**Background**

People who make jam at home need a jam pan: an open pan for boiling jam, marmalade and chutney. Fruit and water are measured in it, and it is then carried full and poured into jars. Ordinary stockpots boil off water slowly, scorch sugar over the burner and are awkward to pour. We plan to sell 40,000 pans a year through kitchen shops.

**Goals**

- Boil 6 litres of jam with at least 45 mm of free wall above it, and an open surface of at least 600 cm² at that level.
- Heat evenly enough that sugar doesn't catch over the burner.
- Show the contents on the inside in litres and pints, to at least 7.5 litres, true within 0.1 litre.
- Let the cook carry the pan in one gloved hand and pour with the other hand helping. The carrying grip must bear 150 N, and the second grip 100 N up or down at its middle.
- Leave 30 mm for gloved fingers between the middle of the second grip and the pan.
- During the boil, the carrying grip must leave the mouth open and stay at least 8 mm clear of the hot rim. The cook must also be able to leave it ready to grasp.

**Constraints**

- Gas, electric and induction hobs, with zones of 210 to 240 mm. The underside must be flat within 0.5 mm when cold, and must never bulge downward, hot or cold.
- Empty mass of 2.4 kg at most.
- No more than 390 mm across in any direction with the grips stowed, to suit a kitchen shelf.
- Boiling acid fruit at about 105 °C, daily dishwashing and food contact. No lid is needed.
- Factory cost of €18 at most.

**Design reasoning**

**What the brief asks of the pan**

Jam weighs about 1.33 kg a litre. A pan of about 9.8 litres, filled to the brim by mistake, holds 13 kg and weighs 2.1 kg itself: 15.1 kg, or about 150 N. That is the carrying case, 75 N a side. The second grip sees 100 N either way. Heights below are from the hob.

**Decisions**

1. **A wide mouth on a narrow base.** A surface of 600 cm² needs a diameter of 276 mm, but the largest hob zone is 240 mm. A straight pot of 276 mm would overhang that zone by 18 mm all round, and one of 240 mm offers only 452 cm². So the wall flares at 15.5° from a floor about 235 mm across to a band 300 mm inside. Six litres reach 114 mm, and the rim is at 168 mm.

2. **An upright band for the fittings.** The wall turns upright at 123 mm. A cone running to the rim would need tilted seats for every fitting. The band gives the 35 mm tall lug feet an upright seat, and keeps all six rivet holes more than 20 mm above a 6-litre batch.

3. **Plain stainless for the body.** Acid fruit attacks bare aluminium, and enamel chips. I choose 304 sheet, 0.8 mm thick. A 1 mm wall would add 0.31 kg and take the pan just over 2.4 kg. At 40,000 a year it is deep drawn from a circle of about 500 mm, 1.67 times the band, in two draws. The floor corner has a 9 mm inside radius. Holes are pierced after drawing, so that they stay round.

4. **Spread the heat only where it enters.** Steel alone scorches. Laminated sheet for the whole body would spread heat well, but most of that dearer blank would become wall. Instead, 4 mm of aluminium 1050 sits under the floor. At about 220 against 16 W/mK, it carries heat sideways like 55 mm of stainless. A 0.5 mm cap of stainless 430 closes it in: 430 is magnetic, for induction, and the cap keeps dishwasher alkali off the aluminium. The base is 5.3 mm thick in all.

5. **A base that stands on its edge.** All three layers arch up by 0.4 mm, so the pan stands on a ring about 215 mm across. The 304 above grows more with heat than the 430 below, so heat deepens the hollow and doesn't turn it into a bulge.

6. **Rim and lip.** The rim is rolled through 300° into a 5 mm bead, which hides the cut edge and stiffens the mouth. A V-shaped lip stands 10 mm beyond the round rim and gathers the stream.

7. **A swinging bail for one hand.** A saucepan handle of 180 mm would make the pan about 490 mm long, against 390 mm allowed. Two side loops need both hands. A bail hangs the load from a line above the contents, so the pan stays level, and it serves as the axis for pouring.

8. **Bail wire.** Taking the ends as free to draw inward, the crown sees 75 N × 160.5 mm = 12,040 N·mm. On 7 mm wire (section modulus 33.7 mm³) that is 358 MPa. Annealed 304 yields at about 210 MPa, and even 8 mm wire would see 240 MPa. So the wire is cold-drawn 304 with a proof stress of 500 MPa. At 6 mm it would see 568 MPa and yield.

9. **Three positions without a spring.** In a plain round hole the bail would fall onto the rim. Each lug therefore has an upright slot, 8 × 15 mm, and each end of the bail is an eye that straddles the lug's head.
   - Laid to either side, the eye rests on a shoulder of the lug. The bow's weight levers the pivot up against the slot's top, which leaves 16 mm between wire and rim. The shoulder stops the bow at a slope of 10.9°. At 4.6° it would lie 23 mm from the helper handle, 7 mm short of the room that gloved fingers need.
   - Let go upright, the bail sinks 8 mm and its tails drop into notches in the lugs' tops. Slot and notch hold it at two heights. The raised pivot is 19.5 mm above the rim, so the sunken eyes stay 9 mm from the bead. With the lugs' heads 6 mm lower they would come within 4 mm, against the 8 mm asked.
   - The arch between shoulder and notch ends in a 45° ramp. I estimate that a fully round top would wedge the tails at friction above 0.2.

10. **Lugs that step round the bead.** They are 1.5 mm 304, cranked out by 9 mm, with two ribs across the crank. If the lugs held the bail's ends rigidly, each would also be pulled inward by 150/π = 48 N. At the 34 mm neck that gives (48 × 31.4 + 75 × 6.7)/12.8 = 157 MPa, with the ribs ignored. The lug is symmetric, so one set of tools makes both sides.

11. **A fixed helper handle opposite the lip.** It is a loop of 6.5 mm 304 wire leaning out at 45°, with its ends flattened to 2.6 mm and riveted. The weakest section is at the rivet hole: 50 N × 35.7 mm × cos 15° / 8.5 mm³ = 203 MPa. The rivets sit 27 mm below the rim, so that the knees pass the bead with 1 mm to spare.

12. **Rivets, not welds.** Welding would discolour a wall already polished and etched. Solid 304 rivets swell to fill their holes and clamp the sheets, which seals without a gasket. The price is six heads to clean round.

13. **A scale worked out from volume.** Each tick lies where its volume reaches: 1 to 8.5 litres to the right, 2 to 15 pints to the left. Bare ticks would have to be counted, so numerals 5.7 mm high stand beside the whole litres and pints, under an L and a P. They are drawn in straight strokes as wide as the ticks. All of it is etched 0.05 mm deep, which spares the 0.8 mm wall.

**Making**

- Body: blank, draw twice, press the lip, trim, pierce, roll the rim; polish and etch after bonding.
- Disc: blank a thicker, smaller slug, which the bonding blow spreads to fill the cap.
- Cap: blank, draw, restrike and trim.
- Lugs: blank, form, pierce, tumble and polish.
- Bail: bend bow and both eyes in one run, then polish.
- Helper handle: bend, flatten the ends, pierce and tumble.
- Rivets: cold head from wire.
- Bought in: sheet, strip and wire only. The bail's temper must be on the order.

**Assembly**

1. Stack slug and cap on the upturned body, bond all three in one hot blow, then size the hollow cold.
2. Polish, wash and etch the scale.
3. Rivet on the helper handle, with the heads inside.
4. Thread each loose lug through the 3.9 mm gap between the bail's tail and bow, and round the eye.
5. Bring the lugs in under the rim and rivet them. Nothing is bent on the pan.
6. Check for leaks, flatness and the bail's rests.

**Check against the brief**

- Free wall above 6 litres: met, 54 mm against 45.
- Surface: met, 683 cm² against 600.
- Even heating: to be tested with sugar.
- Scale: range met, 8.5 litres against 7.5, with a numeral at each whole litre and pint. Floor hollow and corner shift the ticks by under 0.02 litre; the spread of pressed bodies is to be tested.
- Carrying 150 N: the wire meets it (358 of 500 MPa). The lugs' 157 MPa is within the cold yield of about 210, but annealed 304 keeps only about 160 at 100 °C, so hot lugs aren't shown to hold. Their give and their ribs, both left out, must be worked in before release; if that isn't enough, the lugs need thicker sheet. The thin band round the rivets is to be proof loaded. A bail of annealed wire would fail.
- Pouring with the second hand helping: to be tested with hot jam, for the lip's stream and for drips.
- Second grip, 100 N: to be tested, wire and band. The 203 MPa leaves out some sideways bending and is already close to 210, and above the hot yield, so the pads rely on the gain from cold flattening. They mustn't be annealed afterwards. Their full bending and hardened yield are to be worked out first; if they fall short, the pads must be thicker.
- Finger room: met, 34 mm against 30, with the bail upright or on the lip's side, and 33 mm with it laid on the helper's side, the way it swings as the pan is tipped to pour. The shoulders stop that swing at 79° of tip. The lip slopes out by 14°, so it still falls 3° toward the jar.
- Bail clear of the rim and mouth open: met when laid to either side, 16 mm, and when left upright, 9 mm, against 8. Upright, the bow's middle passes about 160 mm above the rim.
- Ready to grasp: to be tested. I estimate that a greasy bail stands against only 4 N at its crown, and that a dry one may need about 20 N to push over.
- Hob zones: size met, with a ring of about 215 mm for zones of 210 to 240. The magnetic cap's pickup on induction is to be tested.
- Cold flatness: to be tested. The 0.4 mm hollow leaves only 0.1 mm for the spread of the cold sizing.
- Never convex: to be tested. I estimate 0.004 mm more hollow per kelvin, so about 0.7 mm at the boil, which costs contact on flat hobs. Heating is to be tried on those too; if it suffers, the cold hollow must be shallower.
- Mass: met. Body 1.25, disc 0.40, cap 0.16, bail 0.18 and the rest 0.15 kg make 2.1 kg against 2.4, slightly over my nominal 2.0.
- Size: met, 352 mm over the eyes and 351 mm from lip to helper handle, against 390.
- Acid fruit and dishwashing: the steels suit both. Food touches only 304, a usual steel for it; migration into hot acid fruit is to be tested. The life of the bond and of the cap's narrow lip is to be tested.
- Cost: not costed. Plain sheet for the walls, one lug for both sides and no springs serve it, but material, tools and labour must be added up against €18 before release.

design.py (build123d, millimetres) builds the pieces and their assembly, and ends with product, the parts list, where each made piece names the folder of its shop programs. Its other words: bodies: what moves as one, the first standing still; joins: how the copies of a body hold; joints: a tree, each at 0 in the pose drawn; after: joints that move first; holds_by: the pair that keeps a setting, or hand, or load; stops: copies that meet at the end of a range; order: each copy with the way it comes from, and how far; show: about six seconds of the product at work; set: formed after fitting; slack: loose by nature, but captive; along: threaded on before the wire is fixed; carries: the load of its use; yearly: how many are made in a year; spec: the ratings, loads, sizes and flows of such a product; turn: leaves its place by turning.

FILE: design.py
"""Stainless jam pan, 9 litres: a drawn body on an encapsulated base, with a swinging bail and a helper handle."""
from itertools import pairwise
from math import acos, atan2, degrees, hypot, pi, radians, sin, tan

from build123d import *


# Base, for a hob zone of 210 to 240 mm
DISC_D, DISC_T = 218, 4  # the core as bonded
CAP_D = 222  # over the lip that lies on the body's floor
CAP_T, CAP_CORNER, CAP_FLARE = 0.5, 1, 3  # sheet, inside radius and the skirt's slope
HOLLOW, HOLLOW_R = 0.4, 107  # all three layers arch up, so that the pan stands on the base's edge
BASE_H = CAP_T + DISC_T

# Body; its radii are those of the inside
HEIGHT = 168
WALL = 0.8
BAND_R, BAND_Z, BAND_BLEND = 150, 123, 15  # the upright band, and where it meets the cone
FLARE = 15.5
CORNER_R = 9
BEAD_R = 2.5
BEAD_TURN = 300  # how far the rim is rolled under
LIP, LIP_R = 10, 6  # how far the pouring lip stands out, and its tip's radius
FLOOR_Z, BEAD_Z, BAND_OUT = BASE_H + WALL, HEIGHT - BEAD_R, BAND_R + WALL
LIP_HALF = degrees(acos((BAND_R - LIP_R) / (BAND_R + LIP - LIP_R)))

# Measuring scale: half litres to the right, half pints to the left
LITRE, PINT = 1e6, 568261  # mm3
HALF_LITRES, HALF_PINTS = range(2, 18), range(4, 31)
TICK_LONG, TICK_SHORT = 9, 5
TICK_W, TICK_DEPTH = 0.7, 0.05  # etched
FIGURE_W, FIGURE_H = 3, 5  # numerals and letters, between the middles of their strokes
FIGURE_X, FIGURE_PITCH = 12.5, 5  # from the upright line to the first figure, and on to the next
LETTER_Z = 157.5  # the units' letters head the two columns
# Each stroke's middle, in halves of a figure's width and quarters of its height
STROKES = {"a": (0, 2), "b": (1, 1), "c": (1, -1), "d": (0, -2), "e": (-1, -1), "f": (-1, 1), "g": (0, 0)}
FIGURES = {"0": "abcdef", "1": "bc", "2": "abdeg", "3": "abcdg", "4": "bcfg", "5": "acdfg", "6": "acdefg",
           "7": "abc", "8": "abcdefg", "9": "abcdfg", "L": "def", "P": "abefg"}

# Bail
BAIL_D, BAIL_CHAMFER = 7, 0.5
BAIL_TEMPER = "cold drawn, proof stress 500 MPa"
BOW_X = 6  # the bow's centre lies this far ahead of the pivot
EYE_R, EYE_TAIL = 12, 8  # the tail stops short of the bow, by a gap that lets the loose lug in
EYE_CLOSE = 75  # the tail's slant back toward the bow
REST = 10.9  # the bow's slope when the tails lie on the lugs' shoulders; it keeps the bow off the helper's fingers

# Lugs; heights (Y) count from the middle of the foot, which is at LUG_Z on the band
LUG_Z = 145
LUG_T, LUG_BEND = 1.5, 3
FOOT_W, FOOT_H = 61, 35
NECK_W, NECK_Y = 33, 14
CRANK, CRANK_FROM, CRANK_TO = 9, 12, 22  # the step out round the rim, and the heights of its bends
RIB_R, RIB_L, RIB_PITCH, RIB_SLOPE = 1, 18, 7, 32  # two ribs stiffen the crank
SHOULDER_R, SHOULDER_X, SHOULDER_Y = 5, 21, 39
ARCH_R, ARCH_Y = 17, 40  # its top runs straight at 45 degrees, a ramp on which the tails can't wedge
NOTCH_R, NOTCH_Y = 4, 59  # its walls rise nearly to the middle of the tail
NECK_FILLET, SHOULDER_FILLET, NOTCH_FILLET = 2, 3, LUG_T / 2
PIVOT_Y = 42.5  # high enough that the sunken eyes clear the hot rim
SLOT_W, SLOT_L = BAIL_D + 1, 15
DROP = SLOT_L - BAIL_D  # how far the upright bail sinks, which seats the tails in the notches
SLOT_Y = PIVOT_Y + (BAIL_D - SLOT_L) / 2
LUG_SPREAD, LUG_HOLE = 8, 6.2  # degrees round the band to each rivet, and its hole
PIVOT_Z, EYE_Y = LUG_Z + PIVOT_Y, BAND_OUT + CRANK + LUG_T / 2
BOW_R = hypot(EYE_R - BOW_X, EYE_Y) - EYE_R
BOW_HALF = degrees(atan2(EYE_Y, EYE_R - BOW_X))

# Helper handle
HELPER_D = 6.5
HELPER_Z = 141
HELPER_SPREAD, HELPER_HOLE = 15, 5.2
HELPER_LEAN, HELPER_LEG = 45, 4.5  # degrees from upright, and the straight between knee and ring
HELPER_KNEE = 8.5
PAD_L, PAD_END = 19, 14  # flattened length, and from its end to the rivet
PAD_T, PAD_W, PAD_RUN = 0.4 * HELPER_D, 1.96 * HELPER_D, 1.2 * HELPER_D
HELPER_FOOT = Vector(BAND_OUT + HELPER_D / 2, 0, HELPER_Z - PAD_END).rotate(Axis.Z, 180 + HELPER_SPREAD)
RING_R = -HELPER_FOOT.Y
LEAN_WAY = Vector(0, 0, 1).rotate(Axis.Y, -HELPER_LEAN)
KNEE_CHORD = (LEAN_WAY + (0, 0, 1)).normalized() * 2 * HELPER_KNEE * sin(radians(HELPER_LEAN / 2))

# Rivets as set: hole, grip, head across and high, tail across and high
LUG_RIVET = (LUG_HOLE, WALL + LUG_T, 13.5, 3, 9, 4)
HELPER_RIVET = (HELPER_HOLE, WALL + PAD_T, 11, 2.5, 7.5, 3)
HEAD_EDGE, TAIL_EDGE = 0.6, 1


def on_band(angle, z, r=BAND_R):
    """A place on the band, with z pointing outward and y up."""
    return Rot(0, 0, angle) * Plane.YZ.location * Pos(0, z, r)


LUG_PLACES = [on_band(side, LUG_Z, BAND_OUT) for side in (-90, 90)]
FOOT_HOLES = [Pos(0, 0, -BAND_OUT) * Rot(0, way * LUG_SPREAD, 0) * Pos(0, 0, BAND_R) for way in (-1, 1)]
LUG_SEATS = [lug * hole for lug in LUG_PLACES for hole in FOOT_HOLES]
HELPER_SEATS = [on_band(180 + way * HELPER_SPREAD, HELPER_Z) for way in (-1, 1)]


def cone_radius(z):
    return BAND_R - (BAND_Z - z) * tan(radians(FLARE))


def level(volume):
    """The height that a volume of liquid reaches."""
    slope, floor_r = tan(radians(FLARE)), cone_radius(FLOOR_Z)
    cone = pi * (BAND_R**3 - floor_r**3) / (3 * slope)
    if volume > cone:
        return BAND_Z + (volume - cone) / (pi * BAND_R**2)
    return FLOOR_Z + ((floor_r**3 + 3 * slope * volume / pi) ** (1 / 3) - floor_r) / slope


# Each tick: its height, and how far it reaches along y from the scale's upright line
TICKS = sorted((level(n * unit / 2), side * (TICK_SHORT if n % 2 else TICK_LONG))
               for halves, unit, side in ((HALF_LITRES, LITRE, 1), (HALF_PINTS, PINT, -1)) for n in halves)
# Each label: its figures, its height and its side of the upright line
LABELS = [(str(n // 2), level(n * unit / 2), side)
          for halves, unit, side in ((HALF_LITRES, LITRE, 1), (HALF_PINTS, PINT, -1)) for n in halves[::2]]
LABELS += [("L", LETTER_Z, 1), ("P", LETTER_Z, -1)]


def band_arc(out, z, start, end):
    return Edge.make_circle(BAND_R + out, Plane.XY.offset(z), start, end)


def lip_line(out):
    """The V of the lip at the rim, `out` beyond the inside: two tangents of the band and a round tip."""
    tip = Edge.make_circle(LIP_R + out, Plane((BAND_R + LIP - LIP_R, 0, BEAD_Z)), -LIP_HALF, LIP_HALF)
    band = band_arc(out, BEAD_Z, -LIP_HALF, LIP_HALF)
    return [Edge.make_line(band @ 0, tip @ 0), tip, Edge.make_line(tip @ 1, band @ 1)]


def segment(*edges):
    """The face between a run of edges and its chord."""
    return Face(Wire([*edges, Edge.make_line(edges[-1] @ 1, edges[0] @ 0)]))


def hollow(z):
    """The room under a face of the base whose edge lies at height z."""
    with BuildPart() as dome:
        with BuildSketch(Plane.XZ):
            with BuildLine():
                arch = TangentArc((0, z + HOLLOW), (HOLLOW_R, z), tangent=(1, 0))
                Polyline(arch @ 1, (HOLLOW_R, z - HOLLOW), (0, z - HOLLOW), arch @ 0)
            make_face()
        revolve(axis=Axis.Z)
    return dome.part


def pan_form(out):
    """The room in the pan up to the bead, grown by `out`."""
    slant, crease = tan(radians(FLARE / 2)), LIP_HALF * LIP_R / BAND_R
    corner = (cone_radius(FLOOR_Z - out + out * slant) + out, FLOOR_Z - out)
    waist, root = (BAND_R + out, BAND_Z - out * slant), BAND_Z + BAND_BLEND * slant
    with BuildPart() as form:
        with BuildSketch(Plane.XZ) as half:
            Polygon((0, FLOOR_Z - out), corner, waist, (BAND_R + out, BEAD_Z), (0, BEAD_Z), align=None)
            fillet(half.vertices().sort_by_distance(corner)[0], CORNER_R + out)
            fillet(half.vertices().sort_by_distance(waist)[0], BAND_BLEND + out)
        revolve(axis=Axis.Z)
        add(hollow(FLOOR_Z - out), mode=Mode.SUBTRACT)
        split(bisect_by=Plane.XY.offset(root), keep=Keep.BOTTOM)
        extrude(segment(band_arc(out, root, LIP_HALF, 360 - LIP_HALF)), BEAD_Z - root, dir=(0, 0, 1))
        arcs = [band_arc(out, root, *ends) for ends in pairwise((-LIP_HALF, -crease, crease, LIP_HALF))]
        loft([segment(*arcs), segment(*lip_line(out))], ruled=True)
    return form.part


def shell(turn, flange):
    """Floor, wall and rim; the rim is rolled through `turn` degrees and runs on straight by `flange`."""
    outside, inside = pan_form(WALL), pan_form(0)
    rim = Wire([band_arc(0, BEAD_Z, 180, 360 - LIP_HALF), *lip_line(0), band_arc(0, BEAD_Z, LIP_HALF, 180)])
    with BuildPart() as pan:
        add(outside)
        add(inside, mode=Mode.SUBTRACT)
        with BuildSketch(Plane.XZ):
            with BuildLine():
                rolls = [CenterArc((-BAND_R - BEAD_R, BEAD_Z), r, 0, turn) for r in (BEAD_R, BEAD_R - WALL)]
                ends = [Line(roll @ 1, roll @ 1 + (roll % 1) * flange) for roll in rolls] if flange else rolls
                Line(rolls[0] @ 0, rolls[1] @ 0)
                Line(ends[0] @ 1, ends[1] @ 1)
            make_face()
        sweep(path=rim)
    return pan.part


def scale_lines(ticks):
    """The scale's upright line and its ticks."""
    low, high = ticks[0][0], ticks[-1][0]
    with BuildSketch() as lines:
        with Locations((0, (low + high) / 2)):
            Rectangle(TICK_W, high - low + TICK_W)
        for z, reach in ticks:
            with Locations((reach / 2, z)):
                Rectangle(abs(reach), TICK_W)
    return lines.sketch


def scale_figures():
    """The numerals beside the long ticks and the units' letters, in straight strokes."""
    flat, upright = [], []
    for text, z, side in LABELS:
        for place, figure in enumerate(text[::side]):
            for stroke in FIGURES[figure]:
                x, y = STROKES[stroke]
                middle = (side * (FIGURE_X + place * FIGURE_PITCH) + x * FIGURE_W / 2, z + y * FIGURE_H / 4)
                (upright if x else flat).append(middle)
    with BuildSketch() as figures:
        with Locations(*flat):
            Rectangle(FIGURE_W + TICK_W, TICK_W)
        with Locations(*upright):
            Rectangle(TICK_W, FIGURE_H / 2 + TICK_W)
    return figures.sketch


def make_body(turn=BEAD_TURN, flange=0):
    pan, skin, lines = shell(turn, flange), pan_form(TICK_DEPTH), scale_lines(TICKS)
    figures = scale_figures()
    with BuildPart() as marks:
        with BuildSketch(Plane.YZ):
            add(lines)
            add(figures)
        extrude(amount=-BAND_OUT)
        add(skin, mode=Mode.INTERSECT)
    with BuildPart() as body:
        add(pan)
        add(marks.part, mode=Mode.SUBTRACT)
        for seats, hole in ((LUG_SEATS, LUG_HOLE), (HELPER_SEATS, HELPER_HOLE)):
            with Locations(*seats):
                Hole(hole / 2, 2 * WALL)
    return body.part


def cap_form(out, reach=CAP_D / 2):
    """All that lies over the base cap, grown by `out`: floor, skirt, and the lip out to `reach`."""
    grown = out * tan(radians(45 - CAP_FLARE / 2))
    corner = (DISC_D / 2 + grown, CAP_T - out)
    neck = (DISC_D / 2 + grown + DISC_T * tan(radians(CAP_FLARE)), BASE_H - out)
    with BuildPart() as form:
        with BuildSketch(Plane.XZ) as half:
            Polygon((0, CAP_T - out), corner, neck, (reach, BASE_H - out), (reach, BAND_Z), (0, BAND_Z), align=None)
            fillet(half.vertices().sort_by_distance(corner)[0], CAP_CORNER + out)
            fillet(half.vertices().sort_by_distance(neck)[0], CAP_CORNER + CAP_T - out)
        revolve(axis=Axis.Z)
        add(hollow(CAP_T - out), mode=Mode.SUBTRACT)
    return form.part


def make_base_disc():
    # The aluminium core as bonded, filling the whole room between cap and floor
    room, crown = cap_form(0), hollow(BASE_H)
    with BuildPart() as disc:
        add(room)
        split(bisect_by=Plane.XY.offset(BASE_H), keep=Keep.BOTTOM)
        add(crown)
    return disc.part


def make_base_cap():
    outside, inside = cap_form(CAP_T), cap_form(0)
    with BuildPart() as cap:
        add(outside)
        add(inside, mode=Mode.SUBTRACT)
    return cap.part


def lug_form(out):
    """What lies behind the lug, grown by `out`: the band, the crank with its two ribs, and the flat head."""
    crank = Vector(0, CRANK_TO - CRANK_FROM, CRANK).normalized()
    shift = Vector(0, -out * crank.Z / (1 + crank.Y), out)
    lower, upper = Vector(0, CRANK_FROM, 0) + shift, Vector(0, CRANK_TO, CRANK) + shift
    start, top = lower - crank * FOOT_H, NOTCH_Y + FOOT_H / 2
    with BuildPart() as form:
        with BuildSketch(Plane.XZ.offset(FOOT_H)):
            with Locations((0, -BAND_OUT)):
                Circle(BAND_OUT + out)
            Rectangle(1.5 * FOOT_W, FOOT_H, mode=Mode.INTERSECT)
        extrude(amount=-top - FOOT_H)
        with BuildSketch(Plane.YZ) as side:
            Polygon((start.Y, start.Z), (top, start.Z), (top, upper.Z), (upper.Y, upper.Z), align=None)
            fillet(side.vertices().sort_by_distance((upper.Y, upper.Z))[0], LUG_BEND + out)
        extrude(amount=0.75 * FOOT_W, both=True)
        fillet(form.edges().sort_by_distance(lower)[0], LUG_BEND + LUG_T - out)
        with Locations(*[(way * RIB_PITCH / 2, CRANK_FROM, RIB_R / 2) for way in (-1, 1)]):
            Cylinder(RIB_R + out, RIB_L + 2 * out, rotation=(RIB_SLOPE - 90, 0, 0))
    return form.part


def lug_outline():
    """Oval foot, neck, a shoulder on each side, and the arch with its notch."""
    with BuildSketch() as outline:
        Ellipse(FOOT_W / 2, FOOT_H / 2)
        with Locations((0, ARCH_Y)):
            Circle(ARCH_R)
            Rectangle(ARCH_R, ARCH_R, rotation=45, align=Align.MIN)
        with BuildLine():
            shoulder = CenterArc((SHOULDER_X, SHOULDER_Y), SHOULDER_R, 90, -110)
            Polyline(shoulder @ 1, (NECK_W / 2, NECK_Y), (0, NECK_Y), (0, SHOULDER_Y + SHOULDER_R), shoulder @ 0)
        make_face()
        mirror(about=Plane.YZ)
        with Locations((0, NOTCH_Y)):
            Circle(NOTCH_R, mode=Mode.SUBTRACT)
            Rectangle(NOTCH_R, ARCH_R, align=(Align.CENTER, Align.MIN), mode=Mode.SUBTRACT)
        for x, y, r in ((NECK_W / 2, NECK_Y, NECK_FILLET), (ARCH_R, SHOULDER_Y + SHOULDER_R, SHOULDER_FILLET),
                        (NOTCH_R, NOTCH_Y, NOTCH_FILLET)):
            fillet([outline.vertices().sort_by_distance((way * x, y))[0] for way in (-1, 1)], r)
    return outline.sketch


def make_lug():
    outside, inside, outline = lug_form(LUG_T), lug_form(0), lug_outline()
    with BuildPart() as lug:
        with BuildSketch():
            add(outline)
            with Locations((0, SLOT_Y)):
                SlotOverall(SLOT_L, SLOT_W, rotation=90, mode=Mode.SUBTRACT)
        extrude(amount=CRANK + 2 * LUG_T, both=True)
        add(outside, mode=Mode.INTERSECT)
        add(inside, mode=Mode.SUBTRACT)
        with Locations(*FOOT_HOLES):
            Hole(LUG_HOLE / 2, 2 * LUG_T)
    return lug.part


def make_bail():
    """The bow lies toward +x and pivots about y; an eye at each end straddles a lug's head."""
    with BuildPart() as bail:
        with BuildLine() as path:
            eye = CenterArc((EYE_R, EYE_Y), EYE_R, 180 + BOW_HALF, -(90 + BOW_HALF + EYE_CLOSE))
            end = Line(eye @ 1, eye @ 1 + (eye % 1) * EYE_TAIL)
            mirror(about=Plane.XZ)
            CenterArc((BOW_X, 0), BOW_R, -BOW_HALF, 2 * BOW_HALF)
        with BuildSketch(Plane(end @ 1, z_dir=end % 1)):
            Circle(BAIL_D / 2)
        sweep(path=path.wire())
        chamfer(bail.faces().filter_by(GeomType.PLANE).edges(), BAIL_CHAMFER)
    return bail.part


def make_helper_handle():
    """A half ring on two legs that lean toward -x; the origin lies between their lower ends."""
    pad = Plane((0, -RING_R, 0)).rotated((0, 0, 180 + HELPER_SPREAD))
    with BuildLine() as path:
        root = pad.origin + (0, 0, PAD_L + PAD_RUN)
        knee = TangentArc(root, root + KNEE_CHORD, tangent=(0, 0, 1))
        leg = Line(knee @ 1, knee @ 1 + LEAN_WAY * HELPER_LEG)
        TangentArc(leg @ 1, leg @ 1 + (LEAN_WAY + (0, 1, 0)) * RING_R, tangent=LEAN_WAY)
    with BuildPart() as handle:
        with BuildSketch(pad):  # the flattened pad on the band
            with Locations(((PAD_T - HELPER_D) / 2, 0)):
                Rectangle(PAD_T, PAD_W)
        extrude(amount=PAD_L)
        with BuildSketch(pad.offset(PAD_L + PAD_RUN)):
            with BuildLine():
                for angle in range(45, 360, 90):
                    CenterArc((0, 0), HELPER_D / 2, angle, 90)
            make_face()
        wire = handle.pending_faces[0]
        loft([handle.faces().sort_by(Axis.Z)[-1], wire], ruled=True)
        sweep(wire, path=path.wire())
        with Locations(Plane(pad.origin + (0, 0, PAD_END), z_dir=pad.x_dir)):
            Hole(HELPER_HOLE / 2, HELPER_D)
        mirror(about=Plane.XZ)
    return handle.part


def rivet(hole, grip, head_d, head_h, tail_d, tail_h):
    """As set: the head beds on the curved wall at z = 0, and the shank has swollen to fill its hole."""
    with BuildPart() as pin:
        with BuildSketch(Plane.XZ):
            with BuildLine():
                dome = EllipticalCenterArc((0, -HEAD_EDGE), head_d / 2, head_h - HEAD_EDGE, start_angle=270, arc_size=90)
                Polyline(dome @ 1, (head_d / 2, 0), (0, 0), dome @ 0)
            make_face()
        revolve(axis=Axis.Z)
        with Locations((0, 0, -BAND_R)):
            Cylinder(BAND_R, 2 * head_d, rotation=(90, 0, 0), mode=Mode.INTERSECT)
        with BuildSketch(Plane.XY.offset(grip)):
            Circle(hole / 2)
        extrude(amount=-grip - HEAD_EDGE)
        with BuildSketch(Plane.XY.offset(grip)):
            Circle(tail_d / 2)
        extrude(amount=tail_h)
        fillet(pin.edges().sort_by(Axis.Z)[-1], TAIL_EDGE)
    return pin.part


def make_lug_rivet():
    return rivet(*LUG_RIVET)


def make_helper_rivet():
    return rivet(*HELPER_RIVET)


if __name__ == "__main__":
    lug, lug_rivet, helper_rivet = make_lug(), make_lug_rivet(), make_helper_rivet()
    assembly = Compound(children=[
        Location() * make_body(),  # Body-1
        Location() * make_base_disc(),  # Base disc-1
        Location() * make_base_cap(),  # Base cap-1
        *[place * lug for place in LUG_PLACES],  # Lug
        Location((0, 0, PIVOT_Z), (0, -REST, 0)) * make_bail(),  # Bail-1
        Location((HELPER_FOOT.X, 0, HELPER_FOOT.Z)) * make_helper_handle(),  # Helper handle-1
        *[seat * lug_rivet for seat in LUG_SEATS],  # Lug rivet
        *[seat * helper_rivet for seat in HELPER_SEATS],  # Helper rivet
    ])

RIVETED = {"Lug rivet-1": "Lug-1", "Lug rivet-2": "Lug-1", "Lug rivet-3": "Lug-2", "Lug rivet-4": "Lug-2",
           "Helper rivet-1": "Helper handle-1", "Helper rivet-2": "Helper handle-1"}
RIVETING = [{"put": [name], "from": list(-Plane(seat).z_dir), "travel": 20}
            for name, seat in zip(RIVETED, LUG_SEATS + HELPER_SEATS)]
UPRIGHT, SWING = 90 - REST, 180 - 2 * REST
BOW_WAY = Vector(1, 0, 0).rotate(Axis.Y, -REST)
BOW_CROWN = BOW_WAY * (BOW_X + BOW_R) + (0, 0, PIVOT_Z)
GRIP = HELPER_FOOT + (0, RING_R, PAD_L + PAD_RUN) + KNEE_CHORD + LEAN_WAY * (HELPER_LEG + RING_R)
STEEL = {"material": "stainless steel 304", "finish": "polished stainless steel"}

product = {
    "name": "Jam pan, 9 litres",
    "yearly": 40000,
    "pieces": {
        "Body": {"folder": "body", **STEEL, "inside": "brushed stainless steel"},
        "Base disc": {"folder": "base_disc", "material": "aluminium 1050-H14", "finish": "aluminium", "set": True},
        "Base cap": {"folder": "base_cap", **STEEL, "material": "stainless steel 430"},
        "Lug": {"folder": "lug", **STEEL},
        "Bail": {"folder": "bail", **STEEL, "temper": BAIL_TEMPER},
        "Helper handle": {"folder": "helper_handle", **STEEL},
        "Lug rivet": {"folder": "lug_rivet", **STEEL, "set": True},
        "Helper rivet": {"folder": "helper_rivet", **STEEL, "set": True},
    },
    "bodies": {"pan": ["Body-1"], "bail": ["Bail-1"]},
    "joins": [
        # Both faces of the disc are impact bonded in one hot blow, without melting or a bead
        ["Base disc-1", "Body-1", "weld"],
        ["Base cap-1", "Base disc-1", "weld"],
        *[[name, held, "stake"] for name, held in RIVETED.items()],
    ],
    # The bail swings from shoulder to shoulder; upright, it sinks down the slots and stands in the notches
    # In between it may also sink until its tails ride on the arches
    "joints": [{"name": "bail", "type": "turn-slide", "on": "pan", "moves": "bail", "at": [0, 0, PIVOT_Z],
                "axis": [0, 0, -1], "about": [0, -1, 0], "range": {"slide": [0, DROP], "turn": [0, SWING]},
                "after": {"bail.turn": UPRIGHT}, "slack": True, "holds_by": "hand"}],
    "stops": [{"joint": joint, "at": at, "between": ["Bail-1", "Lug-1"]}
              for joint, at in (("bail.turn", 0), ("bail.turn", SWING), ("bail.slide", 0), ("bail.slide", DROP))],
    "carries": [{"on": ["Base disc-1"], "newtons": 135}],
    # Half the full pan hangs from the top of each slot; the bail itself is pulled along its bow as it lies
    "spec": {"grams": 2000,
             "loads": [{"on": "Bail-1", "newtons": 150, "way": list(BOW_WAY), "at": list(BOW_CROWN)},
                       {"on": "Lug-1", "newtons": 75, "way": [0, 0, 1], "at": [0, -EYE_Y, PIVOT_Z + BAIL_D / 2]},
                       *[{"on": "Helper handle-1", "newtons": 100, "way": [0, 0, way], "at": list(GRIP)} for way in (1, -1)]]},
    "order": [
        {"put": ["Base cap-1"]},
        {"put": ["Base disc-1"], "from": [0, 0, 1], "travel": 20},
        {"put": ["Body-1"], "from": [0, 0, 1], "travel": 20},
        {"put": ["Helper handle-1"], "from": [-1, 0, 0], "travel": 30},
        *RIVETING[4:],
        # The bail comes with its eyes finished; each loose lug is threaded over a tail and round the eye, then riveted
        {"put": ["Bail-1"], "from": [0, 0, 1], "travel": 30},
        {"put": ["Lug-1", "Lug-2"], "along": "Bail-1"},
        *RIVETING[:4],
    ],
    "show": [{"move": {"bail.turn": UPRIGHT}, "seconds": 1.5}, {"move": {"bail.slide": DROP}, "seconds": 0.8},
             {"move": {"bail.slide": 0}, "seconds": 0.8}, {"move": {"bail.turn": SWING}, "seconds": 1.2},
             {"move": {"bail.turn": 0}, "seconds": 2}],
}
